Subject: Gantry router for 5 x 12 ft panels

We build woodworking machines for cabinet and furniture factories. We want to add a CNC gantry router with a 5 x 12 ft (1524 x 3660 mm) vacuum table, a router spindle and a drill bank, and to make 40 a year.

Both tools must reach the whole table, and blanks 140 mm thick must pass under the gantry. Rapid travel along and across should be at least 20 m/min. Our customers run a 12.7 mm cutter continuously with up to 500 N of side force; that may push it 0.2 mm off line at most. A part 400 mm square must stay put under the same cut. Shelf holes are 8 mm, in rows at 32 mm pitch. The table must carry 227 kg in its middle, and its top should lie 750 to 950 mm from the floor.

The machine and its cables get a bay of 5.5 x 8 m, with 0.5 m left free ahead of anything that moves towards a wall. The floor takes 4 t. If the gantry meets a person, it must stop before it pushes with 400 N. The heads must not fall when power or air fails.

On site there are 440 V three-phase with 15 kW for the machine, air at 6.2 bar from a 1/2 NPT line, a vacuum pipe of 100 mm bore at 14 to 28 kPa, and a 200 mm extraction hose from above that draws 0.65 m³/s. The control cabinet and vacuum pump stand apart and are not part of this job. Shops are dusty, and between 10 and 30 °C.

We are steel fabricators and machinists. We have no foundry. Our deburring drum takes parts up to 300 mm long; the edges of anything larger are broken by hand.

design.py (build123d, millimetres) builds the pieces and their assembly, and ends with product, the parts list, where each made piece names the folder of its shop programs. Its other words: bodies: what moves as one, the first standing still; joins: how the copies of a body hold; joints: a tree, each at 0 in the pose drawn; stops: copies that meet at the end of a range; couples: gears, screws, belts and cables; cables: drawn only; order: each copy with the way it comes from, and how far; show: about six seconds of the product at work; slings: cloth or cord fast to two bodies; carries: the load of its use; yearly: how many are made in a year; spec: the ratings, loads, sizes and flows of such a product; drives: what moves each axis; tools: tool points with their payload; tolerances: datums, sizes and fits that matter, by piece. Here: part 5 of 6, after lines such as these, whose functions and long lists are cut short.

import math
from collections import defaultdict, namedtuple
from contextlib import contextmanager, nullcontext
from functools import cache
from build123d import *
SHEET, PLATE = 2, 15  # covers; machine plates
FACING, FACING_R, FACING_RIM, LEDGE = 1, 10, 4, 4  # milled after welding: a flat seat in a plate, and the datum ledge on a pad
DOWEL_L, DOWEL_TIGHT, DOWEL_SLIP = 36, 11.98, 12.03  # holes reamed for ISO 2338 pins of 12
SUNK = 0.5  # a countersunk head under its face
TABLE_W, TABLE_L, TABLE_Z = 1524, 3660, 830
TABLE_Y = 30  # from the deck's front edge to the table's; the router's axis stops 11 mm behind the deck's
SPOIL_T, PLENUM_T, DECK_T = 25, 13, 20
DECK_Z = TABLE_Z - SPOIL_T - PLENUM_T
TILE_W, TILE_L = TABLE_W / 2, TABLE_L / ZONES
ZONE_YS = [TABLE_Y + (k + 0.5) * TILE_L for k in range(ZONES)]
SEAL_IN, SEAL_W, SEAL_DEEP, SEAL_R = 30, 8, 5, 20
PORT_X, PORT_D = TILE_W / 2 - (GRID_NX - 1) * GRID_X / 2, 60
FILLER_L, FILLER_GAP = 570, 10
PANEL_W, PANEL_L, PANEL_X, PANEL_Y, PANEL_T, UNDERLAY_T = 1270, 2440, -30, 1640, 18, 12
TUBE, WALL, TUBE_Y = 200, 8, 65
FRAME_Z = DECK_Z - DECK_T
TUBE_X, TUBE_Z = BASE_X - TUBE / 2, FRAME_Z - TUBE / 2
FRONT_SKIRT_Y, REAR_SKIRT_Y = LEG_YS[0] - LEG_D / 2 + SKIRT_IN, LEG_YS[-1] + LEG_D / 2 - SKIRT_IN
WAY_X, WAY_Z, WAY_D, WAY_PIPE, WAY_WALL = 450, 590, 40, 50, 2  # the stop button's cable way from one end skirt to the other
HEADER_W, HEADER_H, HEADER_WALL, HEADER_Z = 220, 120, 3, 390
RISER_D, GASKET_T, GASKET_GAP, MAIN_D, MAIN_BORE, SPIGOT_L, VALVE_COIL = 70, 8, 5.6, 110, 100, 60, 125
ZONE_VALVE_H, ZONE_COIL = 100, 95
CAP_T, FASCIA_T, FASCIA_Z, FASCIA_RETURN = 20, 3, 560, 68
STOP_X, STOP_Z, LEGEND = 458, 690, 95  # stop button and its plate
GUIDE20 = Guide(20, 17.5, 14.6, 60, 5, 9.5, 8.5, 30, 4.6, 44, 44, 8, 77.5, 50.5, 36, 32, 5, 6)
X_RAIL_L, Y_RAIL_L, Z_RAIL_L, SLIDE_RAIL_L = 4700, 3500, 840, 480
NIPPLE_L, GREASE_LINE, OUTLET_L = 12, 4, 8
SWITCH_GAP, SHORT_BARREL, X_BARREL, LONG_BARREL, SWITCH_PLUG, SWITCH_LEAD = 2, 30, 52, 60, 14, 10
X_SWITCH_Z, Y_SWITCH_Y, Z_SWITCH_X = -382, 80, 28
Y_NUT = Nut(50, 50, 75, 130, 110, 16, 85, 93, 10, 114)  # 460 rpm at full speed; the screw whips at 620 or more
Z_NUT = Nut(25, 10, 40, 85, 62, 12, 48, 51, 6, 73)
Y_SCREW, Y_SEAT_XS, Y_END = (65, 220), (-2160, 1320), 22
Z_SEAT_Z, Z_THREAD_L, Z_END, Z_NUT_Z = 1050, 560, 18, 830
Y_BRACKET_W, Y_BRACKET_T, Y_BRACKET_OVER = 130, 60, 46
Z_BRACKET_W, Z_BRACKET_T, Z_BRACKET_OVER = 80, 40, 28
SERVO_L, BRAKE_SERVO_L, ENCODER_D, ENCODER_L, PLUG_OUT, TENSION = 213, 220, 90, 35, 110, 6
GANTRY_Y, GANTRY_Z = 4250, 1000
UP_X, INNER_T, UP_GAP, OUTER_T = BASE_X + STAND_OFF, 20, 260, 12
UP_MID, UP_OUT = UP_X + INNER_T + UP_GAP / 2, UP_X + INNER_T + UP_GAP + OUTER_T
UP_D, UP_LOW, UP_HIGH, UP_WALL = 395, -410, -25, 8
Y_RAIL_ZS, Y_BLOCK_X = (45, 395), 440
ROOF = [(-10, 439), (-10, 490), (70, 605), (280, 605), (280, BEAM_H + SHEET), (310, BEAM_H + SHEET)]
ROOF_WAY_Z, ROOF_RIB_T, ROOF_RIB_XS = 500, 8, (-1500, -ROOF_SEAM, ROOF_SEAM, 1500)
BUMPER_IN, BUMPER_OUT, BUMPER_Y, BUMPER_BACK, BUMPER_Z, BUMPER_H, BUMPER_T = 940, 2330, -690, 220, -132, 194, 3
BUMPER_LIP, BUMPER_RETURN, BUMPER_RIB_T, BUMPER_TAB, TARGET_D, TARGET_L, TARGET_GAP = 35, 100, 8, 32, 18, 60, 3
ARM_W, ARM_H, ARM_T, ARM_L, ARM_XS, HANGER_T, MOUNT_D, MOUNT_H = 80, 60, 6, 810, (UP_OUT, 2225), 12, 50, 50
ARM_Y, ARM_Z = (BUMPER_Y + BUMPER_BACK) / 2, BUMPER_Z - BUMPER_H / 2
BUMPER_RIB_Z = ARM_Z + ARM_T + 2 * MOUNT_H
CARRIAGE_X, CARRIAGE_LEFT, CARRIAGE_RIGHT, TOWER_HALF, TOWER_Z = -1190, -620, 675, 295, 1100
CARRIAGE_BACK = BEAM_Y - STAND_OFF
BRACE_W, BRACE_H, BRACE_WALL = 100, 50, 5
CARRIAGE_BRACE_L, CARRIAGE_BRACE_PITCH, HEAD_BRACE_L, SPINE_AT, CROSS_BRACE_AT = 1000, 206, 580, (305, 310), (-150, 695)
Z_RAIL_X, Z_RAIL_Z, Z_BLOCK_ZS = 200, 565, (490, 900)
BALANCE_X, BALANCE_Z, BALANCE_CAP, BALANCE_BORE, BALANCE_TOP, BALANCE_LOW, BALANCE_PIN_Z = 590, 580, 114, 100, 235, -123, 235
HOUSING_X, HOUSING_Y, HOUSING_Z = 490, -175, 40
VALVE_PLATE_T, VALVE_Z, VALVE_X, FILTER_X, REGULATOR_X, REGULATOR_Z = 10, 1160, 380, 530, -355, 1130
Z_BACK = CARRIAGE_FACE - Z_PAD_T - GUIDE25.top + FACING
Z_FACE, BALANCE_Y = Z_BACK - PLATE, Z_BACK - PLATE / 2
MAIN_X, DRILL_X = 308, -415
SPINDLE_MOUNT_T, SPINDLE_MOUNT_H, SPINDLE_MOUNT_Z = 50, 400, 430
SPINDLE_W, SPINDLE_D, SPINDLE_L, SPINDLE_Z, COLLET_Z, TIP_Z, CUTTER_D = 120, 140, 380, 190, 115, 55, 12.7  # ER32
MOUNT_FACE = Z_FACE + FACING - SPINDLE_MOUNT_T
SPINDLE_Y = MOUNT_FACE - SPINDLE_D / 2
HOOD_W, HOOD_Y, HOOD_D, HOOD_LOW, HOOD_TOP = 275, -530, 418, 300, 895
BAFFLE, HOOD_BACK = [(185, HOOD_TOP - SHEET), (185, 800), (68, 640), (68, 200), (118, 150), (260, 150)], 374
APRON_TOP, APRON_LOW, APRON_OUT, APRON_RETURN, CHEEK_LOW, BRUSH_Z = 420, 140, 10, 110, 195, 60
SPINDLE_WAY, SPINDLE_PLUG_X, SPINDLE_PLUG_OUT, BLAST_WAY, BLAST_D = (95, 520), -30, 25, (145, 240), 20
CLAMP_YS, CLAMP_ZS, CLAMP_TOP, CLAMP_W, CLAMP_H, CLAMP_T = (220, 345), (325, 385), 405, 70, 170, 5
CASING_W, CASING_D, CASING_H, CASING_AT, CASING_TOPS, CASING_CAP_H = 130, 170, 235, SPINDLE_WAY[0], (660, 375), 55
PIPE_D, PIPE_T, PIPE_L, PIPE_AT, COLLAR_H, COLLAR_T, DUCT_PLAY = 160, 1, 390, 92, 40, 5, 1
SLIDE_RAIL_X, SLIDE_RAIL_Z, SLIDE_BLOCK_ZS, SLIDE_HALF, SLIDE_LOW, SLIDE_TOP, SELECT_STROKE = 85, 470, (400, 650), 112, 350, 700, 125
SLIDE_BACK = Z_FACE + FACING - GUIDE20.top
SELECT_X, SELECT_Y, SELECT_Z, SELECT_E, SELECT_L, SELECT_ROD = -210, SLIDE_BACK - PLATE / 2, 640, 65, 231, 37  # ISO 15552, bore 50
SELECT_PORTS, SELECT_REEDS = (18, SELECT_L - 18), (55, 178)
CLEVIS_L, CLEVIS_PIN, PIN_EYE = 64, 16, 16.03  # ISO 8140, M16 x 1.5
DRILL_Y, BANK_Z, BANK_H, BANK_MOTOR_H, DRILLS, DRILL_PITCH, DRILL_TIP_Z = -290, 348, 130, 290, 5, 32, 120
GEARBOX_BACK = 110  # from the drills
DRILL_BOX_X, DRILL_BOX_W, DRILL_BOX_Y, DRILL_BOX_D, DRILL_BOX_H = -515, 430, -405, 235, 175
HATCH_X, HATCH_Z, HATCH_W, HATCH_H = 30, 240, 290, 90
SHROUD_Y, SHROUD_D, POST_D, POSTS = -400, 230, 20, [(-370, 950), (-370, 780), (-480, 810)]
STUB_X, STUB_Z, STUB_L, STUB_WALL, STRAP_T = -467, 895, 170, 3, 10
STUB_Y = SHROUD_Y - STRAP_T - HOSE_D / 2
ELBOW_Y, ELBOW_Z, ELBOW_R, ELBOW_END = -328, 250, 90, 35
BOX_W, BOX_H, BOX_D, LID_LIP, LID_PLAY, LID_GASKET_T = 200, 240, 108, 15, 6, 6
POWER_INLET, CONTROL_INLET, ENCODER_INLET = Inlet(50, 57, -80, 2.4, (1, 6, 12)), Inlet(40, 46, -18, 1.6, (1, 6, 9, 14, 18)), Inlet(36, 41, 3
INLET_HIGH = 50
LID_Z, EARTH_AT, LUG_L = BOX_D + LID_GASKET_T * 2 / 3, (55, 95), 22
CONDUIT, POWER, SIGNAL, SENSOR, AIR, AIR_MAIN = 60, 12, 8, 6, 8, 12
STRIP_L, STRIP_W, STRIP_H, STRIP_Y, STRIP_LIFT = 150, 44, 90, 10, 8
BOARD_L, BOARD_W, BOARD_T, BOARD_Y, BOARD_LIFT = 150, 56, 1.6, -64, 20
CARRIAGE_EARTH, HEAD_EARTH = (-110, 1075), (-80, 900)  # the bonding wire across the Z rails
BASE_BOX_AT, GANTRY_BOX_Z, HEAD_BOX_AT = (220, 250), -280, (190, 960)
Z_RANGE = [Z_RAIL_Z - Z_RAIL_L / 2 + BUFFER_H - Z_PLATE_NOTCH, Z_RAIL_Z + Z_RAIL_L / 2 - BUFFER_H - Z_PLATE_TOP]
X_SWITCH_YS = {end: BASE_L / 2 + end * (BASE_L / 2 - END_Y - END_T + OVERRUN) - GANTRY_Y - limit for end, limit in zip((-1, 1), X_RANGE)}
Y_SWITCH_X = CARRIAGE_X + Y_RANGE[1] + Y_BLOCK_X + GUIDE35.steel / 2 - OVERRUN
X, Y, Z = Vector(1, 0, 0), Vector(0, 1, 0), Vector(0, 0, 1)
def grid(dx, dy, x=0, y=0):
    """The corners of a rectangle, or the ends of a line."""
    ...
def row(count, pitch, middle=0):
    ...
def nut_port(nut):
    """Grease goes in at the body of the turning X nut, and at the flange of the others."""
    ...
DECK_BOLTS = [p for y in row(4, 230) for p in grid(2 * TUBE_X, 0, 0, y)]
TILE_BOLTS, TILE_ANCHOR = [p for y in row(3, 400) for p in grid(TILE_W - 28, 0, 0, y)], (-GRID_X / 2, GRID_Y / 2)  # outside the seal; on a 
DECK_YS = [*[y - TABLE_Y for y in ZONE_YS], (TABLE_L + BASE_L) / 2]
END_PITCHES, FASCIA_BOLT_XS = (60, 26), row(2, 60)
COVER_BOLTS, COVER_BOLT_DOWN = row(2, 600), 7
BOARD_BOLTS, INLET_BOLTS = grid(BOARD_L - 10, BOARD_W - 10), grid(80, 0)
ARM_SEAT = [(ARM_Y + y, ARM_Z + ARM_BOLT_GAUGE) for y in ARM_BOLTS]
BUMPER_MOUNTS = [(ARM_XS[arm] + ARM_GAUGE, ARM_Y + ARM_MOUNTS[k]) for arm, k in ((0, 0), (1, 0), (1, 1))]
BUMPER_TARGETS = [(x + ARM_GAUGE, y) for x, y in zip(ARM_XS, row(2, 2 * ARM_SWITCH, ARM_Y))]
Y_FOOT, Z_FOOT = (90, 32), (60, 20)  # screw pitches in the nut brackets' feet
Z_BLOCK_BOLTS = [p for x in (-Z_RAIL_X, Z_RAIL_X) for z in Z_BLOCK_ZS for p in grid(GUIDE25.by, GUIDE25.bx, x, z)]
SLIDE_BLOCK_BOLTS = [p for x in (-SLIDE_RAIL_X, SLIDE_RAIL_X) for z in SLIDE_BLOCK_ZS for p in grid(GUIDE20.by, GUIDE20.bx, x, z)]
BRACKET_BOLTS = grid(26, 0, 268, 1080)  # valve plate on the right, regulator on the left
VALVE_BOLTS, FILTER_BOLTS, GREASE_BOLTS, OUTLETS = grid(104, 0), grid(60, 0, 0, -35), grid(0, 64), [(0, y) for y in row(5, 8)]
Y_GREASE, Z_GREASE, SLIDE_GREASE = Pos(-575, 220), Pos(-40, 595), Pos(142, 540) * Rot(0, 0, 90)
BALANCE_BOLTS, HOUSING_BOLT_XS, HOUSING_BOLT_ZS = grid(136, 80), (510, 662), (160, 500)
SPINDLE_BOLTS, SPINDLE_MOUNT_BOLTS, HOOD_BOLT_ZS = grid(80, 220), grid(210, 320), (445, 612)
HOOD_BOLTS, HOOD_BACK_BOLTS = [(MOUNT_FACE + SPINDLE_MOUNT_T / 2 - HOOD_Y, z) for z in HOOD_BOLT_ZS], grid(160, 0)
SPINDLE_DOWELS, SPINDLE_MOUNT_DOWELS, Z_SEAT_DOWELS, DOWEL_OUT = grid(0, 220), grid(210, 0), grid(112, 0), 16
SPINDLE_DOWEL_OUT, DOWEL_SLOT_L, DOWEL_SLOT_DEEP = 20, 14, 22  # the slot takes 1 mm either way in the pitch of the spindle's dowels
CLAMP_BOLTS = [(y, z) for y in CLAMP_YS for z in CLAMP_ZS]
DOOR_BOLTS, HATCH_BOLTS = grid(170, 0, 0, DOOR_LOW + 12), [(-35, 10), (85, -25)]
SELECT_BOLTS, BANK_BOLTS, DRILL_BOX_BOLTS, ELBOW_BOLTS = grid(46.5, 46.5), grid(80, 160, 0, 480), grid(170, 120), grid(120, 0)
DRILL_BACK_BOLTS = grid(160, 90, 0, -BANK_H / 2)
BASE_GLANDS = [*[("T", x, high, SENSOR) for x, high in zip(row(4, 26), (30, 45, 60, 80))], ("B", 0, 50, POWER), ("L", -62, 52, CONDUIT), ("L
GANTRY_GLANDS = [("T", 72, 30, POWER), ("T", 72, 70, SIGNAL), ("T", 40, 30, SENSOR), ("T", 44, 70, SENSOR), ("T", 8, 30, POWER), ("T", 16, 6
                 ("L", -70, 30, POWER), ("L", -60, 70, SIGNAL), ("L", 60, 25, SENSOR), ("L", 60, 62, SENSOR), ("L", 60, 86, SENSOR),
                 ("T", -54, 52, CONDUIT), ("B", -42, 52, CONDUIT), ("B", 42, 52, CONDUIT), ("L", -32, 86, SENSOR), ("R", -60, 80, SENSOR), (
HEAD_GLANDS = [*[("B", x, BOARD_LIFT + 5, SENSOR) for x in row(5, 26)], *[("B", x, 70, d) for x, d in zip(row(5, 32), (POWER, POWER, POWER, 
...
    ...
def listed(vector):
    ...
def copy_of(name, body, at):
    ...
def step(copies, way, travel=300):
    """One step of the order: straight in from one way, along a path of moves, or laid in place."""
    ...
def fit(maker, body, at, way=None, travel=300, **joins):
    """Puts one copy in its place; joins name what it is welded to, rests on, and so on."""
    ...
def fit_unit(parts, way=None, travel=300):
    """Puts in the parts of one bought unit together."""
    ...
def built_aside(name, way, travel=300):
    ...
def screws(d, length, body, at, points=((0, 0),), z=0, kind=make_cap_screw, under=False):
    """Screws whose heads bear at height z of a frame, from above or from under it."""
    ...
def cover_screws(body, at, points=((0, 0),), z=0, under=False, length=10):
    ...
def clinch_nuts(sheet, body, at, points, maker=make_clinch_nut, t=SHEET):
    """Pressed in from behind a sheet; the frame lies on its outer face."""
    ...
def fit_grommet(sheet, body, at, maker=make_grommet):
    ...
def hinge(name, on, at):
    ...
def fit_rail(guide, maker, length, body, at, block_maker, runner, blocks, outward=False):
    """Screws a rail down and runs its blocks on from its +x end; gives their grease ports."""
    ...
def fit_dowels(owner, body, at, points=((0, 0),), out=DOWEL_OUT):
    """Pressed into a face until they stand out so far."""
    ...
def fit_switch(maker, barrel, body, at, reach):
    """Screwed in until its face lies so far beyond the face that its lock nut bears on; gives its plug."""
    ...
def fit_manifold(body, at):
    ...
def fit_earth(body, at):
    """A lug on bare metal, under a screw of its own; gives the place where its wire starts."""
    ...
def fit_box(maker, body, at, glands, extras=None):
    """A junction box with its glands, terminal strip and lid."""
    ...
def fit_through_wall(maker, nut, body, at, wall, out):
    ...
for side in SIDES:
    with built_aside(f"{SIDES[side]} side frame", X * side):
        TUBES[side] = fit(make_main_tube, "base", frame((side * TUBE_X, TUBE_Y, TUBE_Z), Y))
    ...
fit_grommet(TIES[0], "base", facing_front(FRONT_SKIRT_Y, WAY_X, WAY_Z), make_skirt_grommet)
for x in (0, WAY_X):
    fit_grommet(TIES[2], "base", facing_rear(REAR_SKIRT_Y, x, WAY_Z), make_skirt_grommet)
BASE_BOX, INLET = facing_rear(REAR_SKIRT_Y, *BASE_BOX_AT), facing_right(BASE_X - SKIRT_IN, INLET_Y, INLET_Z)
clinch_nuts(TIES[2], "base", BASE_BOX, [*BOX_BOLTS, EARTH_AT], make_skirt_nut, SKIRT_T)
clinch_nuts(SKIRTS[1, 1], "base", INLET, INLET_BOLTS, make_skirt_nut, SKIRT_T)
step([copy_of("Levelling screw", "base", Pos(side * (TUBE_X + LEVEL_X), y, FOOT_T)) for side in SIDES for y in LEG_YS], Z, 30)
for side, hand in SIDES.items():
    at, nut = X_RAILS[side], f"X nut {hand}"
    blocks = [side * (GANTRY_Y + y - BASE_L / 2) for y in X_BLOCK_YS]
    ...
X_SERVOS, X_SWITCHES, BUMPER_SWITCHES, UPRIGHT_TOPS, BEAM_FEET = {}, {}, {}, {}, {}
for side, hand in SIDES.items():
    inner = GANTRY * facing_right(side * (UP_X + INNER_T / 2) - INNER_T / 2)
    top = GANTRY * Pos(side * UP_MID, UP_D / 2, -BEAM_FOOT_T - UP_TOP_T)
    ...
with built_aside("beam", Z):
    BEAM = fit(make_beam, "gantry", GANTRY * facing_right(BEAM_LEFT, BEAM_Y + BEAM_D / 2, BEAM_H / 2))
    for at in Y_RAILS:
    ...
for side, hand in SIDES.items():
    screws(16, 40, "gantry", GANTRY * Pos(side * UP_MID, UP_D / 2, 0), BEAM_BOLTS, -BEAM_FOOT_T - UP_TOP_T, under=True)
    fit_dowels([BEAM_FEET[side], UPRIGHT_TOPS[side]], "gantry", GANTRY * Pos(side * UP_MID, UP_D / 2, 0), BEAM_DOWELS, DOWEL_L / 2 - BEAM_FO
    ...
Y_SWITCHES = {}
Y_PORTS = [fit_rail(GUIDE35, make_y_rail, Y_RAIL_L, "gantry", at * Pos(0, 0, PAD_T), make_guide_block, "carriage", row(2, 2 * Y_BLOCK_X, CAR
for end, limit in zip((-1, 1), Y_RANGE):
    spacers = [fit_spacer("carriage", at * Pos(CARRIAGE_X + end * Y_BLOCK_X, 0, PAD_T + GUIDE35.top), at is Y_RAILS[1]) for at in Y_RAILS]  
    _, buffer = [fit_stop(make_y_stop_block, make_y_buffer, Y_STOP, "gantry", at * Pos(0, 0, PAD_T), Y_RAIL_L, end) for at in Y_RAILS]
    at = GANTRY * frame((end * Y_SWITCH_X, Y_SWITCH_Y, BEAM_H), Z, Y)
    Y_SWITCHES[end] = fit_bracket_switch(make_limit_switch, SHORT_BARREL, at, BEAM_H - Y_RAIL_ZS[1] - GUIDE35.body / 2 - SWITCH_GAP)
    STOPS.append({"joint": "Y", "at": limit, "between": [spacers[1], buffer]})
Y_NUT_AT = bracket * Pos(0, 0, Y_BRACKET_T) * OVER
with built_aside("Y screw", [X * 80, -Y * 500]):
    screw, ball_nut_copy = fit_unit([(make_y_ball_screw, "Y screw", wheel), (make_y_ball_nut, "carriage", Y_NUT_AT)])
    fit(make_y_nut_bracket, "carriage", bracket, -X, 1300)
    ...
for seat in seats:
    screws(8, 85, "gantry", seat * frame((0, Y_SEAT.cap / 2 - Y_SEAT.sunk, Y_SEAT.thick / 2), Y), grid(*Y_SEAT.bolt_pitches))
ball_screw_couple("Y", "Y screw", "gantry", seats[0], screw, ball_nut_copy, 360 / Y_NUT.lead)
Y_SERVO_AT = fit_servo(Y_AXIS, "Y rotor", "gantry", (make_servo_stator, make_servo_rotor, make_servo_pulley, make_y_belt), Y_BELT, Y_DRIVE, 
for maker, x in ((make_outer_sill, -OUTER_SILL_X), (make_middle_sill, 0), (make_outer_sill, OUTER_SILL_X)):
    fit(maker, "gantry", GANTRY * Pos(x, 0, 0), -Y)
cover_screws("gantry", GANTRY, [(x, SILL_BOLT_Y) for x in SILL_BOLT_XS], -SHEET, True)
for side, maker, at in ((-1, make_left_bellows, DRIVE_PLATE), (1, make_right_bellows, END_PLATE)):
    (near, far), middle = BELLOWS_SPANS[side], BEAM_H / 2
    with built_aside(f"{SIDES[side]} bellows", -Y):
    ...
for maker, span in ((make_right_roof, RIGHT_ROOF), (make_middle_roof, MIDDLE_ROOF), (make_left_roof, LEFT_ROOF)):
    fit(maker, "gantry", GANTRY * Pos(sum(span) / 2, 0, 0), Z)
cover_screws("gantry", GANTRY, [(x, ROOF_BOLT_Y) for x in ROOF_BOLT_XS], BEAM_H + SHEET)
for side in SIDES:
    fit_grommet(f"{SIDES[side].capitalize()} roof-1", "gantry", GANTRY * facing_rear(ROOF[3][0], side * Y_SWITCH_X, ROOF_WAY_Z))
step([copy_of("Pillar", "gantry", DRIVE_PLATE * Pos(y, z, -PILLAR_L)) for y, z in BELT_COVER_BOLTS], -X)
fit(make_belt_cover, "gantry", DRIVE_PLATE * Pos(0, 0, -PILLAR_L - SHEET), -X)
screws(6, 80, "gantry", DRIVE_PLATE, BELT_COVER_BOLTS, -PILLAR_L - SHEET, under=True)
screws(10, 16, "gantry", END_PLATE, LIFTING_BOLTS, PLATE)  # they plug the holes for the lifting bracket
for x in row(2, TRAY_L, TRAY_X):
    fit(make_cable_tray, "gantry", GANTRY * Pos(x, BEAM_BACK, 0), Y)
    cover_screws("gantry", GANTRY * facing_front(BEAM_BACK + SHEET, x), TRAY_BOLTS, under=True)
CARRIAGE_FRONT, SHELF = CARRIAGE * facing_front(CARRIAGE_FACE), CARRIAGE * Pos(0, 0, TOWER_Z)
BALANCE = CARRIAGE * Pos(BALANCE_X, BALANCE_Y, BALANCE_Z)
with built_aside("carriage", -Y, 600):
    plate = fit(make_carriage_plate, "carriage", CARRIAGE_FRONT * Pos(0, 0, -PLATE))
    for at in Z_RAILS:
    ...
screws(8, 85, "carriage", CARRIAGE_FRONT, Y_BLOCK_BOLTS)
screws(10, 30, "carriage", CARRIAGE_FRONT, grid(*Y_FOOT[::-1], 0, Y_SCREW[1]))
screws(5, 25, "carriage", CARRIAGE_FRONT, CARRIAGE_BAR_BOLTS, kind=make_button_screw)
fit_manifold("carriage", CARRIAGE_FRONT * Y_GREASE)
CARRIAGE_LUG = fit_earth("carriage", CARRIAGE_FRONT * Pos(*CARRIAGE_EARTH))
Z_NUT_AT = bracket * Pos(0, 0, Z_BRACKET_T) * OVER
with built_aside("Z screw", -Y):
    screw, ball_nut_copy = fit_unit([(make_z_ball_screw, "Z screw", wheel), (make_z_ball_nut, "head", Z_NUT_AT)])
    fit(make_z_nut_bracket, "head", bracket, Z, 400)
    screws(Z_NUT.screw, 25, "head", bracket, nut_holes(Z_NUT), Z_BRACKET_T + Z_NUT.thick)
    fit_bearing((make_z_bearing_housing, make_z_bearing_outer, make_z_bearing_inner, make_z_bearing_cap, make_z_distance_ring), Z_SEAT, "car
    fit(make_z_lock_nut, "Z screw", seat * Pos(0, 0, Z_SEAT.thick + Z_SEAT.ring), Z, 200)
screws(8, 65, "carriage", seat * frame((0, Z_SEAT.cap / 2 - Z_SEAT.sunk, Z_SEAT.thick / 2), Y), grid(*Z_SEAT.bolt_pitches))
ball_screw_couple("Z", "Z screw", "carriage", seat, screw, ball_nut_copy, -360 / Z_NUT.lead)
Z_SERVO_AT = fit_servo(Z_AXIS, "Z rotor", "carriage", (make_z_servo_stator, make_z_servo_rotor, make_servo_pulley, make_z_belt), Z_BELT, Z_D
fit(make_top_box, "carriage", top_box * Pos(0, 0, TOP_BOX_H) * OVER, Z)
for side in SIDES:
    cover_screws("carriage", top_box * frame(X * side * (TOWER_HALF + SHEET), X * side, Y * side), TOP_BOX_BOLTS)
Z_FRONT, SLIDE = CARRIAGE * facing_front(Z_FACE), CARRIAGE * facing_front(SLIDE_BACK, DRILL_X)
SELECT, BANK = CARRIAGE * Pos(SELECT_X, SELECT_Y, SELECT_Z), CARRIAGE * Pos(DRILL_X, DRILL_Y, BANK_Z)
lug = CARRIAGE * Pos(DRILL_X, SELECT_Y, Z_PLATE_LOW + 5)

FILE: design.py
with built_aside("Z plate", -Y):
    Z_PLATE = fit(make_z_plate, "head", Z_FRONT * Pos(0, 0, -PLATE))
    fit(make_head_brace, "head", CARRIAGE * Pos(SPINE_AT[0], Z_BACK + BRACE_H / 2, SPINE_AT[1]), Y, weld=Z_PLATE)
    fit(make_head_brace, "head", CARRIAGE * frame((CROSS_BRACE_AT[0], Z_FACE - BRACE_H / 2, CROSS_BRACE_AT[1]), X, Z), -Y, weld=Z_PLATE)
    fit(make_cylinder_lug, "head", SELECT * Pos(0, 0, -PLATE), -Y, weld=Z_PLATE)
    fit(make_stop_lug, "head", lug, -Y, weld=Z_PLATE)
    for x, z in POSTS:
        fit(make_shroud_post, "head", Z_FRONT * Pos(x, z), -Y, weld=Z_PLATE)
    fit_dowels(Z_PLATE, "head", Z_FRONT * Pos(MAIN_X, SPINDLE_MOUNT_Z), SPINDLE_MOUNT_DOWELS, DOWEL_L - PLATE)
    fit(make_stop_nut, "head", lug * Pos(0, 0, PLATE), -Y)
    STOP_BOLT = fit(make_stop_bolt, "head", CARRIAGE * Pos(DRILL_X, SELECT_Y, SLIDE_LOW - SELECT_STROKE - 6.4), Z, 40)
    SLIDE_PORTS = [fit_rail(GUIDE20, make_slide_rail, SLIDE_RAIL_L, "head", CARRIAGE * frame((x, Z_FACE + FACING, SLIDE_RAIL_Z), -Y, Z), make_slide_block, "drill slide", [z - SLIDE_RAIL_Z for z in SLIDE_BLOCK_ZS])
                   for x in row(2, 2 * SLIDE_RAIL_X, DRILL_X)]
screws(8, 25, "head", Z_FRONT, Z_BLOCK_BOLTS, -FACING - SUNK, make_flat_screw)
screws(8, 25, "head", Z_FRONT, grid(*Z_FOOT, 0, Z_NUT_Z + Z_BRACKET_T / 2))
STOPS += [{"joint": "Z", "at": limit, "between": [Z_PLATE, buffer]} for limit, buffer in zip(Z_RANGE, Z_BUFFERS)]
fit_manifold("head", Z_FRONT * Z_GREASE)
HEAD_LUG = fit_earth("head", Z_FRONT * Pos(*HEAD_EARTH))
DRILL_BODIES = ["drill 1", "drill 2", "drills", "drill 4", "drill 5"]
with built_aside("drill bank", -Y, 500):
    spindles = [BANK * Pos(x, 0, 0) for x in row(DRILLS, DRILL_PITCH)]
    GEARBOX, *DRILL_SPINDLES = fit_unit([(make_drill_bank, "drill slide", BANK), *[(make_drill_rotor if name == "drills" else make_drill_spindle, name, at) for name, at in zip(DRILL_BODIES, spindles)]])
    at = BANK * facing_front(GEARBOX_BACK + SHEET)
    back = fit(make_drill_back, "drill slide", at, Y)
    cover_screws("drill slide", at, DRILL_BACK_BOLTS, under=True)
    fit(make_drill_brush, "drill slide", BANK * Pos(DRILL_BOX_X - DRILL_X, GEARBOX_BACK + SHEET / 2, SHEET - DRILL_BOX_H), -Z, 40, clamp=back)
    DRILL_SLIDE = fit(make_drill_slide, "drill slide", SLIDE, Y)
    screws(8, 30, "drill slide", SLIDE, BANK_BOLTS, under=True)
    for k, (name, at) in enumerate(zip(DRILL_BODIES, spindles)):
        fit(make_left_drill if k % 2 else make_right_drill, name, at * Pos(0, 0, -BANK_H - 25), -Z, 30)
        hinge(name, "drill slide", at * Pos(0, 0, -BANK_H / 2))
COUPLES += [{"follows": DRILL_BODIES[k], "drive": DRILL_BODIES[by], "ratio": -1, "between": [DRILL_SPINDLES[k], DRILL_SPINDLES[by]], "unit": True} for k, by in ((1, 2), (3, 2), (0, 1), (4, 3))]
screws(5, 20, "drill slide", SLIDE, SLIDE_BLOCK_BOLTS, PLATE)
fit_manifold("drill slide", SLIDE * Pos(0, 0, PLATE) * SLIDE_GREASE)


def fit_cylinder(parts, moving, pin, lift):
    """The clevis is pinned first; the rod is screwed into it."""
    fit(make_clevis, moving, pin, [X * 45, -Y * 300])
    fit(make_clevis_pin, moving, pin * facing_front(0), -Y)
    fit(make_pin_clip, moving, pin * facing_rear(16), X, 60)
    return fit_unit(parts, [Z * lift, -Y * 500])


SELECT_UNIT = fit_cylinder([(make_select_cylinder, "head", SELECT), (make_select_rod, "drill slide", SELECT)], "drill slide", SELECT * Pos(0, 0, -SELECT_ROD - CLEVIS_L), 75)
screws(8, 30, "head", SELECT, SELECT_BOLTS, -PLATE, under=True)
STOPS += [{"joint": "select", "at": -SELECT_STROKE, "between": [DRILL_SLIDE, STOP_BOLT]}, {"joint": "select", "at": 0, "between": SELECT_UNIT[::-1]}]

# The router spindle and its hood
SPINDLE, MOUNT, HOOD = CARRIAGE * Pos(MAIN_X, SPINDLE_Y, SPINDLE_Z), CARRIAGE * facing_rear(MOUNT_FACE, MAIN_X, SPINDLE_MOUNT_Z), CARRIAGE * Pos(MAIN_X, HOOD_Y, 0)
with built_aside("spindle", -Y):
    fit(make_spindle_mount, "head", MOUNT)
    back = fit(make_hood_back, "head", HOOD, -Z)
    cover_screws("head", MOUNT * frame((0, -SPINDLE_MOUNT_H / 2, SPINDLE_MOUNT_T / 2), -Y), HOOD_BACK_BOLTS, SHEET)
    fit(make_side_brush, "head", HOOD * Pos(0, HOOD_BACK + SHEET / 2, CHEEK_LOW), -Z, 40, clamp=back)
    with built_aside("spindle motor", -Y):
        SPINDLE_UNIT = fit_unit([(make_spindle_stator, "head", SPINDLE), (make_spindle_rotor, "spindle", SPINDLE)])
        fit_dowels(SPINDLE_UNIT[0], "head", MOUNT, SPINDLE_DOWELS, SPINDLE_DOWEL_OUT)
    screws(8, 55, "head", MOUNT, SPINDLE_BOLTS, SPINDLE_MOUNT_T - 8.5)
    collet = fit(make_collet, "spindle", SPINDLE * Pos(0, 0, COLLET_Z - SPINDLE_Z), -Z, 60)
    CUTTER = fit(make_cutter, "spindle", SPINDLE * Pos(0, 0, TIP_Z - SPINDLE_Z), -Z, 60, clamp=collet)
screws(10, 65, "head", MOUNT, SPINDLE_MOUNT_BOLTS, under=True)
hinge("spindle", "head", SPINDLE)
CASINGS = [HOOD * facing_right(-HOOD_W / 2 - CASING_W - k * SHEET, CASING_AT, top - CASING_H / 2) for k, top in enumerate(CASING_TOPS)]
CASING_WAY = frame((0, CASING_H / 2, CASING_W / 2), Y)
with built_aside("hood", -Y, 600):  # TIG welded
    front = fit(make_hood_front, "head", HOOD)
    fit(make_hood_baffle, "head", HOOD, -X, weld=front)
    top = fit(make_hood_top, "head", HOOD, -X, weld=front)
    fit(make_hood_collar, "head", HOOD * Pos(0, PIPE_AT, HOOD_TOP), Z, weld=top)
    casing = fit(make_side_casing, "head", CASINGS[0], -X, weld=top)
    fit(make_casing_cap, "head", HOOD * frame((-(HOOD_W + CASING_W + SHEET) / 2, CASING_AT, CASING_TOPS[0] + SHEET), -Z, -Y), Z, weld=casing)
    for side, sheet in ((1, front), (-1, top)):
        clinch_nuts(sheet, "head", HOOD * frame(X * side * HOOD_W / 2, X * side), [(y, side * z) for y, z in CLAMP_BOLTS])
    fit_grommet(casing, "head", CASINGS[0] * CASING_WAY)
    fit_grommet(top, "head", HOOD * facing_right(SHEET - HOOD_W / 2, *SPINDLE_WAY))
for side in SIDES:
    cover_screws("head", HOOD * facing_right(side * HOOD_W / 2), HOOD_BOLTS, under=side < 0)
with built_aside("lower hood", -Y, 600):  # TIG welded
    apron = fit(make_hood_apron, "head", HOOD)
    cheeks = {side: fit(make_hood_cheek, "head", HOOD * facing_right(side * (HOOD_W + SHEET) / 2 - SHEET / 2), Y, weld=apron) for side in SIDES}
    casing = fit(make_side_casing, "head", CASINGS[1], -X, weld=[apron, cheeks[-1]])
    fit_grommet(casing, "head", CASINGS[1] * CASING_WAY)
    fit_grommet(cheeks[-1], "head", HOOD * facing_right(-HOOD_W / 2, *BLAST_WAY), make_small_grommet)
    fit(make_front_brush, "head", HOOD * Pos(0, SHEET / 2 - APRON_OUT, APRON_LOW), -Z, 40, clamp=apron)
    for side in SIDES:
        fit(make_corner_brush, "head", HOOD * frame((side * (HOOD_W + SHEET) / 2, APRON_RETURN - CORNER_BRUSH[0] / 2 - 2, APRON_LOW), Z, Y), -Z, 40, clamp=apron)
        fit(make_side_brush, "head", HOOD * frame((side * (HOOD_W + SHEET) / 2, APRON_RETURN + SIDE_BRUSH[0] / 2 + 2, CHEEK_LOW), Z, Y), -Z, 40, clamp=cheeks[side])
    clinch_nuts(apron, "head", HOOD * facing_front(-APRON_OUT), DOOR_BOLTS)
    fit(make_hood_door, "head", HOOD * Pos(0, -APRON_OUT, 0), -Y)
    cover_screws("head", HOOD * facing_front(-APRON_OUT), DOOR_BOLTS[:1], SHEET, length=8)
    fit(make_thumb_screw, "head", HOOD * facing_front(-APRON_OUT - SHEET, *DOOR_BOLTS[1]), -Y, 20)
for side in SIDES:
    face = HOOD * facing_right(side * (HOOD_W / 2 + SHEET + CLAMP_T / 2) - CLAMP_T / 2)
    step([copy_of("Hood clamp", "head", face * Pos(y, CLAMP_TOP)) for y in CLAMP_YS], [X * side * 3, -Z * 200] if side < 0 else -Y, 600)
    screws(5, 12, "head", face, CLAMP_BOLTS, CLAMP_T * (side > 0), under=side < 0)

# The counterbalance
fit_cylinder([(make_balance_caps, "carriage", BALANCE), (make_balance_barrel, "carriage", BALANCE), (make_balance_rod, "head", BALANCE)], "head", BALANCE * Pos(0, 0, BALANCE_PIN_Z - BALANCE_Z), 320)
screws(8, 40, "carriage", BALANCE, BALANCE_BOLTS, 25)
fit(make_balance_housing, "carriage", CARRIAGE * Pos(CARRIAGE_RIGHT, HOUSING_Y, 0), -Y)
cover_screws("carriage", CARRIAGE * facing_front(HOUSING_Y), [(x, BALANCE_Z - PLATE / 2) for x in HOUSING_BOLT_XS], SHEET)
cover_screws("carriage", CARRIAGE * facing_right(CARRIAGE_RIGHT), [(CARRIAGE_BACK - PLATE / 2, z) for z in HOUSING_BOLT_ZS], SHEET)

# Air on the carriage
VALVES, FILTER = CARRIAGE_FRONT * Pos(VALVE_X, VALVE_Z, VALVE_PLATE_T), CARRIAGE_FRONT * Pos(FILTER_X, VALVE_Z, VALVE_PLATE_T)
REGULATOR = CARRIAGE_FRONT * Pos(REGULATOR_X, REGULATOR_Z)
fit(make_valve_plate, "carriage", CARRIAGE_FRONT, -Y)
screws(6, 20, "carriage", CARRIAGE_FRONT, BRACKET_BOLTS, VALVE_PLATE_T)
for maker, at, bolts in ((make_valve_bank, VALVES, VALVE_BOLTS), (make_filter_regulator, FILTER, FILTER_BOLTS),
                         (make_balance_regulator, REGULATOR, [(-x - REGULATOR_X, z - REGULATOR_Z) for x, z in BRACKET_BOLTS])):
    fit(maker, "carriage", at, -Y)
    screws(6, 16, "carriage", at, bolts, 6)

# The drill bank's box and shroud
DRILL_BOX = CARRIAGE * Pos(DRILL_BOX_X, DRILL_BOX_Y + DRILL_BOX_D / 2, BANK_Z + SHEET)
with built_aside("drill box", -Y, 400):
    box = fit(make_drill_box, "drill slide", DRILL_BOX * Rot(180, 0, 0))
    elbow = CARRIAGE * frame((DRILL_BOX_X - DRILL_BOX_W / 2, ELBOW_Y, ELBOW_Z), -X, -Y)
    hatch = CARRIAGE * facing_front(DRILL_BOX_Y, DRILL_BOX_X + HATCH_X, HATCH_Z)
    clinch_nuts(box, "drill slide", elbow, ELBOW_BOLTS)
    clinch_nuts(box, "drill slide", hatch, HATCH_BOLTS)
    fit(make_drill_hatch, "drill slide", hatch, -Y)
    fit(make_thumb_screw, "drill slide", hatch * Pos(*HATCH_BOLTS[0], SHEET), -Y, 20)
    cover_screws("drill slide", hatch, HATCH_BOLTS[1:], SHEET, length=8)
    ELBOW = fit(make_dust_elbow, "drill slide", elbow, -X)
    cover_screws("drill slide", elbow, ELBOW_BOLTS, SHEET, length=8)
    fit(make_drill_brush, "drill slide", DRILL_BOX * Pos(0, (SHEET - DRILL_BOX_D) / 2, -DRILL_BOX_H), -Z, 40, clamp=box)
    for side in SIDES:
        fit(make_drill_side_brush, "drill slide", DRILL_BOX * frame((side * (DRILL_BOX_W - SHEET) / 2, 0, -DRILL_BOX_H), Z, Y), -Z, 40, clamp=box)
cover_screws("drill slide", BANK, DRILL_BOX_BOLTS, SHEET)
with built_aside("shroud", -Y, 400):  # TIG welded
    front = fit(make_shroud_front, "head", CARRIAGE * Pos(DRILL_X, SHROUD_Y, 0))
    fit(make_shroud_side, "head", CARRIAGE * Pos(DRILL_X, SHROUD_Y, 0), -X, weld=front)
    strap = fit(make_stub_strap, "head", CARRIAGE * facing_front(SHROUD_Y, STUB_X, POSTS[0][1]), -Y, weld=front)
    STUB = fit(make_hose_stub, "head", CARRIAGE * Pos(STUB_X, STUB_Y, STUB_Z), -Y, weld=strap)
screws(6, 25, "head", CARRIAGE * facing_front(SHROUD_Y), POSTS[:1], STRAP_T)
screws(6, 10, "head", CARRIAGE * facing_front(SHROUD_Y), POSTS[1:], kind=make_button_screw)

pipe = HOOD * Pos(0, PIPE_AT, HOOD_TOP)
fit(make_dust_pipe, "head", pipe, Z)
BRANCH = fit(make_dust_branch, "head", CARRIAGE * Pos(BRANCH_AT), Z)
for side in SIDES:
    cover_screws("head", pipe * facing_right(side * PIPE_D / 2), grid(0, PIPE_L - COLLAR_H, 0, PIPE_L / 2), under=side < 0, length=8)
cuff = fit(make_hose_cuff, "drill slide", CARRIAGE * Pos(ELBOW_TOP), Z, 60, press=ELBOW)
fit(make_hose_clip, "drill slide", CARRIAGE * Pos(ELBOW_TOP - Z * CUFF / 2), Z, 40, clamp=cuff)
for maker, hose, clip, spigots in ((make_main_hose, MAIN_HOSE, make_main_hose_clip, [BRANCH]), (make_upper_hose, UPPER_HOSE, make_hose_clip, [BRANCH, STUB]), (make_lower_hose, LOWER_HOSE, make_hose_clip, [STUB])):
    ends = [(hose.points[0], -hose.start), (hose.points[-1], hose.end)][:len(spigots)]
    clips = [fit(clip, "head", CARRIAGE * frame(point + way * CUFF / 2, way, Y.cross(way)), -way, 40) for point, way in ends]
    fit(maker, "head", CARRIAGE * Pos(hose.points[0]), Z if hose is MAIN_HOSE else "threaded", press=spigots, clamp=clips, sew=[cuff] * (hose is LOWER_HOSE))

# The table
ZONE_VALVES = {(x, y): frame((x, y, DECK_Z - GASKET_GAP - ZONE_VALVE_H), Z, X * x) for x, y in RISERS}
for port, at in ZONE_VALVES.items():
    valve = fit(make_zone_valve, "base", at, Z, 100, clamp=RISERS[port])
    fit(make_riser_gasket, "base", at * Pos(0, 0, ZONE_VALVE_H), Z, 50, glue=valve)

for y in DECK_YS[::-1]:
    at = Pos(0, y, FRAME_Z)
    fit(make_deck_plate if y < TABLE_L else make_rear_deck_plate, "base", at, [Z * 40, Y * 1500] if y > TABLE_L else Z, 150)
    screws(8, 30, "base", at, DECK_BOLTS, DECK_T - SUNK, make_flat_screw)
TILES = []
for y in ZONE_YS:
    for side in SIDES:
        at = frame((side * TILE_W / 2, y, DECK_Z), Z, X * side)
        TILES.append(fit(make_plenum_tile, "base", at, Z, 150))
        screws(5, 25, "base", at, [TILE_ANCHOR], PLENUM_T - SUNK, make_flat_screw)
        step([copy_of("Tile screw", "base", at * Pos(*point)) for point in TILE_BOLTS], Z, 28)
        fit(make_plenum_seal, "base", at * Pos(0, 0, PLENUM_T - SEAL_DEEP), Z, 150)
for side in SIDES:
    for maker, y in ((make_rail_cover, TILE_L), (make_rail_cover, 3 * TILE_L), (make_rear_rail_cover, DECK_YS[-1])):
        fit(maker, "base", frame((side * TABLE_W / 2, y, DECK_Z), Z, X * side), Z, 100)
    cover_screws("base", facing_right(side * (TABLE_W / 2 + SHEET)), [(y + v, DECK_Z - COVER_BOLT_DOWN) for y in DECK_YS for v in COVER_BOLTS], under=side < 0)
SPOILBOARD = fit(make_spoilboard, "base", Pos(0, TABLE_Y + TABLE_L / 2, TABLE_Z - SPOIL_T), Z, 150, rests=TILES)  # its weight and the vacuum squeeze the seals
fit(make_filler_board, "base", Pos(0, TABLE_Y + TABLE_L + FILLER_GAP + FILLER_L / 2, DECK_Z), Y, 1300, rests="Rear deck plate-1")
STOP_BUTTON = facing_front(-FASCIA_T, STOP_X, STOP_Z)
with built_aside("front fascia", -Y):
    fit(make_front_fascia, "base", Pos(0, 0, FASCIA_Z))
    fit(make_button_plate, "base", STOP_BUTTON, -Y)
    fit(make_stop_button, "base", STOP_BUTTON * Pos(0, 0, SHEET), -Y)
    fit(make_button_nut, "base", STOP_BUTTON * Pos(0, 0, -FASCIA_T) * OVER, Y)
fit(make_rear_fascia, "base", REAR * Pos(0, 0, FASCIA_Z), Y)
for end in (Pos(), REAR):
    screws(6, 10, "base", end, [(side * TUBE_X + x, TUBE_Y - CAP_T / 2) for side in SIDES for x in FASCIA_BOLT_XS], FASCIA_Z, make_button_screw, True)

# Junction boxes, the head board, and the inlets for air and vacuum
GANTRY_BOX = GANTRY * facing_rear(UP_D, UP_MID, GANTRY_BOX_Z)
HEAD_BOX = CARRIAGE * facing_rear(CARRIAGE_BACK, *HEAD_BOX_AT)
VACUUM = facing_rear(REAR_SKIRT_Y + SPIGOT_L, 0, HEADER_Z)


def fit_inlets(_):
    for inlet, maker, nut in ((POWER_INLET, make_power_inlet, make_power_inlet_nut), (CONTROL_INLET, make_control_inlet, make_control_inlet_nut), (ENCODER_INLET, make_encoder_inlet, make_encoder_inlet_nut)):
        fit_through_wall(maker, nut, "base", BASE_BOX * gland_face("R", inlet.along, INLET_HIGH).location, SHEET, Y)


def fit_board(box):
    board = HEAD_BOX * Pos(0, BOARD_Y, BOARD_LIFT)
    for x, y in BOARD_BOLTS:
        fit(make_board_standoff, "carriage", board * Pos(x, y, -BOARD_LIFT), -Y, 30, press=box)
    fit(make_head_board, "carriage", board, Y)
    screws(3, 6, "carriage", board, BOARD_BOLTS, BOARD_T)


fit_box(make_base_box, "base", BASE_BOX, BASE_GLANDS, fit_inlets)
fit_box(make_gantry_box, "gantry", GANTRY_BOX, GANTRY_GLANDS)
fit_box(make_head_box, "carriage", HEAD_BOX, HEAD_GLANDS, fit_board)
fit(make_vacuum_valve, "base", VACUUM, Y, clamp=SPIGOT)
fit(make_air_inlet, "base", INLET, X)
screws(6, 16, "base", INLET, INLET_BOLTS, 6)

# Each bumper floats on three stacks of two rubber mounts, 10 N/mm in all. A shift of 9 mm takes a target off its switch, as does the loss of the bumper.
# The gantry stands 23 mm later, at 320 N; the band has 47 mm of free way
for side, hand in SIDES.items():
    mounts = [(side * x, y) for x, y in BUMPER_MOUNTS]
    for k, (heel, (x, y)) in enumerate(zip(ARM_XS, BUMPER_TARGETS)):
        fit(make_bumper_arm, "gantry", GANTRY * frame((side * heel, ARM_Y, ARM_Z), -Y * side, X * side), X * side)
        screws(10, 16, "gantry", GANTRY * facing_right(side * (heel + ARM_T)), ARM_SEAT, under=side < 0)
        BUMPER_SWITCHES[side, k] = fit_switch(make_bumper_switch, LONG_BARREL, "gantry", GANTRY * frame((side * x, y, ARM_Z), -Z), BUMPER_RIB_Z - TARGET_L - TARGET_GAP - ARM_Z)
    for k in range(2):
        step([copy_of("Rubber mount", "gantry", GANTRY * Pos(x, y, ARM_Z + ARM_T + k * MOUNT_H)) for x, y in mounts], Z, 20)
    with built_aside(f"{hand} bumper", [Z * 18, X * side * 1500]):
        corner = GANTRY * Pos(side * BUMPER_OUT, BUMPER_Y)
        band = fit(make_bumper, "gantry", corner * Pos(0, 0, BUMPER_Z) * handed(side, 0))
        rib = fit(make_bumper_rib, "gantry", corner * Pos(0, 0, BUMPER_RIB_Z) * handed(side, BUMPER_RIB_T), Z, weld=band)
        for x, y in BUMPER_TARGETS:
            fit(make_bumper_target, "gantry", GANTRY * Pos(side * x, y, BUMPER_RIB_Z - TARGET_L), -Z, weld=rib)
    screws(10, 20, "gantry", GANTRY, mounts, BUMPER_RIB_Z + BUMPER_RIB_T)

# The work
UNDERLAY = fit(make_underlay, "base", Pos(PANEL_X, PANEL_Y, TABLE_Z), Z, 100, rests=SPOILBOARD)
fit(make_panel, "base", Pos(PANEL_X, PANEL_Y, TABLE_Z + UNDERLAY_T), Z, 100, rests=UNDERLAY)

# ---------------------------------------------------------------- cables, air tubes and grease lines

LINKS = {"base": Pos(), "gantry": GANTRY, "carriage": CARRIAGE, "head": CARRIAGE, "drill slide": CARRIAGE}


def on(body, *points):
    """Corners of a cable's way, in the link's own sizes."""
    return [(body, spot(LINKS[body], *p)) for p in points]


def out_of(body, at, *points):
    """Corners in the frame of a piece."""
    return [(body, spot(at, *p)) for p in points]


def lead(d, corners, finish="black rubber", radius=None):
    """A cable along straight runs, each corner rounded; a large radius gives a loose curve."""
    points = [p for _, p in corners]
    ways = [(b - a).normalized() for a, b in zip(points, points[1:])]
    turns = [0, *[math.tan(math.radians(a.get_angle(b)) / 2) for a, b in zip(ways, ways[1:])], 0]
    room = [0.98 * (b - a).length / max(s + t, 1e-6) for a, b, s, t in zip(points, points[1:], turns, turns[1:])]
    through = [(*corners[0], ways[0])]
    for k, (body, corner) in enumerate(corners[1:-1], 1):
        r, before, after = min(radius or 3.5 * d, room[k - 1], room[k]), ways[k - 1], ways[k]
        if turns[k] < 0.01:
            through.append((body, corner, after))
            continue
        middle = corner + (after - before).normalized() * r * (math.hypot(1, turns[k]) - 1)
        through += [(body, corner - before * r * turns[k], before), (body, middle, (before + after).normalized()), (body, corner + after * r * turns[k], after)]
    through.append((*corners[-1], ways[-1]))
    CABLES.append({"d": d, "finish": finish, "through": [[body, listed(p), listed(way)] for body, p, way in through]})


def into_box(body, box, entry, straight=90):
    """The last corners of a lead: straight through its gland, and on to its terminal."""
    wall, along, high, d = entry
    face = gland_face(wall, along, high)
    x = along if wall in "BT" else face.z_dir.X * 45
    edge = STRIP_Y + math.copysign(STRIP_W / 2, face.origin.Y)
    if box is HEAD_BOX and d == SENSOR:
        edge = BOARD_Y - BOARD_W / 2 + 2
    return out_of(body, box, *[face.origin + face.z_dir * out for out in (straight, 24)[:1 + (straight > 100)]], *[(x, along, high)] * (wall in "LR"), (x, edge, high))


def from_switch(body, plug, run):
    return [(body, plug.position + run.normalized() * 7), (body, plug.position + run)]


def from_plug(body, at, length, k, straight):
    return out_of(body, at, *[(0, PLUG_OUT + y, servo_plugs(length)[k]) for y in (0, straight)])


def from_gland(body, box, entry, *outs):
    return out_of(body, box * gland_face(*entry[:3]).location, *[(0, 0, out) for out in (5, *outs)])


def conduit_end(body, box, entry, straight):
    """A conduit ends in its gland; its wires go on to the terminal strip."""
    lead(POWER, into_box(body, box, entry, 5), "grey rubber")
    return from_gland(body, box, entry, 35, straight)


# In each box the earth wire goes from the strip to its lug, and the air line passes from one gland to the next
AIR_TUBE, EARTH_WIRE = "#e4e4e0 plastic", "#9ac020 plastic"
for body, box, air in (("base", BASE_BOX, [(0, -125, 50), (0, -78, 50), (-105, -78, 50)]),
                       ("gantry", GANTRY_BOX, [(-58, -125, 52), (-58, -100, 52), (-83, -45, 50), (-83, 50, 39), (-68, 90, 42), (-68, 125, 42)]),
                       ("carriage", HEAD_BOX, [(-108, 82, 66), (-83, 57, 66), (-83, -30, 68), (-64, -85, 70), (-64, -125, 70)])):
    x, y = EARTH_AT[0], EARTH_AT[1] - LUG_L
    lead(4, out_of(body, box, (x, y, SHEET + 3.6), (x, y - 10, SHEET + 3.6), (x, y - 28, 22), (x, STRIP_Y + STRIP_W / 2, 22)), EARTH_WIRE)
    lead(AIR_MAIN, out_of(body, box, *air), AIR_TUBE, 3 * AIR_MAIN)


# On the base: stop button, zone valves, vacuum valve and air
def to_base_box(way_x, k):
    """From a cable way in the rear skirt to a gland in the top of the base box."""
    x, y = BASE_BOX_AT[0] - BASE_GLANDS[k][1], REAR_SKIRT_Y + BASE_GLANDS[k][2]
    return on("base", (way_x, y, WAY_Z), (x, y, WAY_Z)) + into_box("base", BASE_BOX, BASE_GLANDS[k])


def from_zone_valve(side, y):
    x = side * (PORT_X + ZONE_COIL - 20)
    return on("base", (x, y, DECK_Z - GASKET_GAP - ZONE_VALVE_H + 8), (x, y, WAY_Z))


lead(SENSOR, out_of("base", STOP_BUTTON, (0, -9, -38)) + on("base", (WAY_X, 35, WAY_Z)) + to_base_box(WAY_X, 0))
for k, side in enumerate(SIDES, 1):
    for y, next_y in zip(ZONE_YS, ZONE_YS[1:]):
        lead(SENSOR, from_zone_valve(side, y + 10) + from_zone_valve(side, next_y - 10)[::-1])
    lead(SENSOR, from_zone_valve(side, ZONE_YS[-1] + 10) + on("base", (side * 7, REAR_SKIRT_Y - 200, WAY_Z)) + to_base_box(side * 7, k))
lead(SENSOR, out_of("base", VACUUM, (-25, VALVE_COIL - 15, 30), (-90, VALVE_COIL - 15, 30)) + into_box("base", BASE_BOX, BASE_GLANDS[3], 120))
lead(AIR_MAIN, out_of("base", INLET, (0, -60, 45), (0, -135, 45)) + on("base", (900, 4350, 10), (900, 4850, 10), (350, 4850, 10)) + from_gland("base", BASE_BOX, BASE_GLANDS[4], 25, 115)[::-1], "grey rubber", 200)

# Two conduits lie in a loop on the floor, and the gantry draws them along: one for power, one for signals and air
for start, end, drop, loop in ((5, 13, 520, [(640, 5150, 32), (-150, 5550, 32), (100, 6300, 32), (1000, 5850, 32), (1750, 5800, 32), (2220, 5480, 32), (1950, 5020, 32), (1400, 4830, 40)]),
                               (6, 14, 480, [(560, 5090, 105), (-250, 5510, 32), (50, 6410, 32), (1020, 5930, 32), (1780, 5890, 32), (2320, 5500, 32), (2020, 5000, 105), (1300, 4930, 105)])):
    lead(CONDUIT, conduit_end("base", BASE_BOX, BASE_GLANDS[start], 280) + on("base", *loop[:-1]) + [("gantry", Vector(loop[-1]))] + conduit_end("gantry", GANTRY_BOX, GANTRY_GLANDS[end], drop)[::-1], "#6e6e6e rubber", 700)


def along_tray(x, k):
    """From a place over or under the tray to a gland in the top of the gantry box."""
    _, along, high, _ = GANTRY_GLANDS[k]
    lane = 15 + 12 * k
    return on("gantry", (x, UP_D + high, lane), (UP_MID - along, UP_D + high, lane)) + into_box("gantry", GANTRY_BOX, GANTRY_GLANDS[k])


def back_to(start, k):
    """Rearward from the last corner to the depth of a gland of the gantry box."""
    last = start[-1][1]
    return start + [("gantry", Vector(last.X, GANTRY_Y + UP_D + GANTRY_GLANDS[k][2], last.Z))]


for plug, d in enumerate((POWER, SIGNAL)):
    start = back_to(from_plug("gantry", X_SERVOS[1], SERVO_L, plug, 55 - 25 * plug), 7 + plug)
    lead(d, start + into_box("gantry", GANTRY_BOX, GANTRY_GLANDS[7 + plug], start[-1][1].X - UP_MID - BOX_W / 2))
    start = back_to(from_plug("gantry", X_SERVOS[-1], SERVO_L, plug, 55 - 25 * plug), plug)
    lead(d, start + along_tray(start[-1][1].X, plug))
    start = back_to(from_plug("gantry", Y_SERVO_AT, SERVO_L, plug, 20), 4 + plug)
    lead(d, start + along_tray(start[-1][1].X, 4 + plug))
for side, (front, rear, limit) in ((1, (9, 10, 11)), (-1, (2, 3, 6))):
    level, bend = BUMPER_SWITCHES[side, 1].position.Z - GANTRY_Z, ARM_Y + ARM_L / 2 + 22
    starts = {front: back_to(from_switch("gantry", BUMPER_SWITCHES[side, 0], Y * 750) + on("gantry", (side * (UP_OUT + 80), 330, GANTRY_BOX_Z + GANTRY_GLANDS[9][1])), front),
              rear: back_to(from_switch("gantry", BUMPER_SWITCHES[side, 1], Y * (bend - BUMPER_TARGETS[1][1])) + on("gantry", (side * 2170, bend, level), (side * 2170, bend, -30)), rear) + on("gantry", (side * 1280, UP_D + GANTRY_GLANDS[rear][2], -40)),
              limit: back_to(from_switch("gantry", Y_SWITCHES[side], Y * 40) + on("gantry", (side * Y_SWITCH_X, ROOF[3][0] - 50, ROOF_WAY_Z)), limit)}
    for k, start in starts.items():
        if side < 0:
            lead(SENSOR, start + along_tray(start[-1][1].X, k))
        else:
            behind = on("gantry", (1300, UP_D + GANTRY_GLANDS[k][2], 0)) if k == limit else []
            lead(SENSOR, start + behind + into_box("gantry", GANTRY_BOX, GANTRY_GLANDS[k], 110)[k == front:])
beside, behind = UP_MID - BOX_W / 2 - 57, UP_D + GANTRY_GLANDS[16][2]
lead(SENSOR, from_switch("gantry", X_SWITCHES[1, -1], X * (UP_GAP + 8)) + into_box("gantry", GANTRY_BOX, GANTRY_GLANDS[15], 60))
lead(SENSOR, from_switch("gantry", X_SWITCHES[1, 1], Y * (behind - X_SWITCH_YS[1])) + on("gantry", (beside, behind, X_SWITCH_Z)) + into_box("gantry", GANTRY_BOX, GANTRY_GLANDS[16], 57))
start = from_switch("gantry", X_SWITCHES[-1, 1], Z * 150)
lead(SENSOR, start + on("gantry", (start[-1][1].X, behind, 9), (beside, behind, 9)) + into_box("gantry", GANTRY_BOX, GANTRY_GLANDS[17], 57))

# The conduit that arches from behind the beam to the carriage
lead(CONDUIT, conduit_end("gantry", GANTRY_BOX, GANTRY_GLANDS[12], 330) + on("gantry", (580, 430, 745)) + conduit_end("carriage", HEAD_BOX, HEAD_GLANDS[10], 200)[::-1], radius=400)


# On the carriage and the heads
def to_head_box(k, straight=110):
    return into_box("carriage", HEAD_BOX, HEAD_GLANDS[k], straight)


for plug, (d, k, out, low) in enumerate(((POWER, 9, 90, 110), (SIGNAL, 8, 50, 70), (SENSOR, 4, 130, 150))):
    start = from_plug("carriage", Z_SERVO_AT, BRAKE_SERVO_L, plug, out)
    lead(d, start + [("carriage", Vector(start[1][1].X, start[1][1].Y, to_head_box(k, low)[0][1].Z))] + to_head_box(k, low))
lead(SENSOR, from_switch("carriage", Z_SWITCHES[0], X * 130) + to_head_box(3, 190))
lead(SENSOR, from_switch("carriage", Z_SWITCHES[1], -Z * 80) + on("carriage", (Z_SWITCH_X, 24, 620), (HEAD_BOX_AT[0], 24, 620)) + to_head_box(2))
lead(SENSOR, out_of("carriage", VALVES, (-29, 85, 48), (-29, 125, 48)) + on("carriage", (335, -5, 1275), (350, -5, 760)) + to_head_box(1, 80))
lead(SIGNAL, out_of("carriage", HEAD_BOX, (0, BOARD_Y + BOARD_W / 2 - 3, BOARD_LIFT + 6), (0, STRIP_Y - STRIP_W / 2, BOARD_LIFT + 6)), "grey rubber")
lead(4, out_of("carriage", CARRIAGE_LUG, (0, 0, 0), (0, -30, 0), (0, -30, 125)) + out_of("head", HEAD_LUG, (-30, -110, 45), (0, -110, 0), (0, 0, 0)), EARTH_WIRE, 25)
CASING_X, CASING_Y = MAIN_X - HOOD_W / 2 - CASING_W / 2, HOOD_Y + CASING_AT
lead(POWER, to_head_box(6, 130)[::-1] + on("carriage", (450, 55, 710), (470, -130, 1030), (200, -260, 1060), (-60, -330, 1130)) + on("head", (CASING_X, CASING_Y, 1060), (CASING_X, CASING_Y, SPINDLE_WAY[1]),
     (MAIN_X + SPINDLE_PLUG_X, CASING_Y, SPINDLE_WAY[1]), (MAIN_X + SPINDLE_PLUG_X, SPINDLE_Y - SPINDLE_D / 2 - SPINDLE_PLUG_OUT, SPINDLE_WAY[1])), "#d8d8d4 rubber")
lead(POWER, to_head_box(7, 180)[::-1] + on("carriage", (-450, 80, 660), (-450, 0, 1040), (-450, -140, 1040)) + on("drill slide", (-450, -140, 800), (DRILL_X, DRILL_Y, 800), (DRILL_X, DRILL_Y, BANK_Z + BANK_MOTOR_H + 25)))
lead(SENSOR, to_head_box(0, 50)[::-1] + on("carriage", (325, 12, 790), (325, -60, 1045), (200, -170, 1045), (-60, -190, 1120)) + out_of("head", SELECT, *[(SELECT_E / 2 + x, 0, z) for x, z in ((40, 330), (40, SELECT_REEDS[1]), (4, SELECT_REEDS[1]))]))
lead(3, out_of("head", SELECT, (SELECT_E / 2 + 1, 0, SELECT_REEDS[0] + 15), (SELECT_E / 2 + 1, 0, SELECT_REEDS[1] - 15)))
lead(SIGNAL, out_of("carriage", FILTER, (16, -25, 12), (16, -130, 12)) + on("carriage", (546, 33, 910)) + to_head_box(11))

lead(AIR_MAIN, from_gland("carriage", HEAD_BOX, HEAD_GLANDS[5], 25, 105) + on("carriage", (400, 130, 745), (420, 130, 1100), (660, 60, 1180)) + out_of("carriage", FILTER, (130, 0, 35), (42, 0, 35)), AIR_TUBE, 100)
lead(AIR, out_of("carriage", FILTER, (-42, 0, 35), (-67, 0, 35)) + out_of("carriage", VALVES, (85, 130, 16), (0, 130, 16), (0, 68, 16)), AIR_TUBE)
lead(AIR, out_of("carriage", VALVES, (44, 30, 18), (75, 30, 18), (75, 30, 130)) + on("carriage", (300, -170, 1020), (-100, -200, 1000), (-330, -220, 1000), (-470, -150, 1150)) + out_of("carriage", REGULATOR, (-100, 0, 35), (-42, 0, 35)), AIR_TUBE, 150)
lead(AIR + 4, out_of("carriage", REGULATOR, (0, 0, 0), (0, 0, -270)) + on("carriage", (500, 240, 1150), (660, 0, 1130)) + out_of("carriage", BALANCE, *[(BALANCE_CAP / 2 - 14, 0, BALANCE_TOP + z) for z in (200, 45)]), radius=120)
for x, port in zip(row(3, 29), SELECT_PORTS):
    lead(AIR, out_of("carriage", VALVES, (x, -68, 18), (x, -115, 18), (x, -115, 110 + x / 2)) + on("carriage", (60, -230 - x, 1120 - x), (-230 + x, -260, 1130)) + out_of("head", SELECT, (0, -SELECT_E / 2 - 110, port), (0, -SELECT_E / 2 - 15, port)), AIR_TUBE, 150)
lead(AIR, out_of("carriage", VALVES, (29, -68, 18), (29, -115, 18), (29, -115, 200)) + on("carriage", (-120, -300, 1000)) + on("head", (0, CASING_Y, 800), (0, CASING_Y, 402), (CASING_X, CASING_Y, 402), (CASING_X, CASING_Y, 330),
     (CASING_X, HOOD_Y + BLAST_WAY[0], BLAST_WAY[1]), (MAIN_X - 95, HOOD_Y + BLAST_WAY[0], BLAST_WAY[1]), (MAIN_X - 95, SPINDLE_Y, SPINDLE_Z - 15), (MAIN_X - 45, SPINDLE_Y, SPINDLE_Z - 15)), AIR_TUBE)


# A grease line goes from a manifold to each Y, Z and slide block, and to the Y and Z nuts; the slide's fifth outlet is plugged
def grease_line(body, outlet, y, corners, port):
    """Runs behind its plate at the depth y, by corners of (x, z)."""
    start = out_of(body, MANIFOLDS[body], (*OUTLETS[outlet], -OUTLET_L))
    x, _, z = start[0][1] - CARRIAGE.position
    lead(GREASE_LINE, start + on(body, *[(x, y, z) for x, z in [(x, z), *corners]]) + out_of(body, port, (0, 0, NIPPLE_L + 16), (0, 0, NIPPLE_L)), "copper")


for ports, outlets, way in zip(Y_PORTS, ((0, 1), (4, 3)), (-1, 1)):
    lane = Y_SCREW[1] + way * ((CARRIAGE_BRACE_PITCH + BRACE_H) / 2 + 3)
    for port, outlet, y, end in zip(ports, outlets, (3, 11), (-1, 1)):
        grease_line("carriage", outlet, y, [(-520, lane), (end * (Y_BLOCK_X - 85), lane)], port)
lane, flange = Y_SCREW[1] + Y_BRACKET_W / 2 + 6, (Y_BRACKET_T + Y_NUT.thick) / 2
grease_line("carriage", 2, -5, [(-500, Y_SCREW[1]), (-100, lane), (flange + 10, lane)], Y_NUT_AT * nut_port(Y_NUT).location)
for k, (upper, lower) in enumerate(Z_PORTS):
    grease_line("head", k, Z_BACK + 6, [], lower)
    grease_line("head", k + 2, Z_BACK + 6, [(row(2, 2 * Z_RAIL_X)[k], 680)], upper)
grease_line("head", 4, Z_BACK + 8, [], Z_NUT_AT * nut_port(Z_NUT).location)
for port, outlet, lane in zip(sum(SLIDE_PORTS, []), (4, 3, 2, 1), (510, 572, 495, 583)):
    grease_line("drill slide", outlet, SLIDE_BACK + 6, [(DRILL_X + SLIDE_HALF - OUTLETS[outlet][1], lane)], port)

if __name__ == "__main__":
    assembly = Compound(children=[
        *[at * make_main_tube() for at in PLACES["Main tube"]],  # Main tube
        *[at * make_long_rail_pad() for at in PLACES["Long rail pad"]],  # Long rail pad
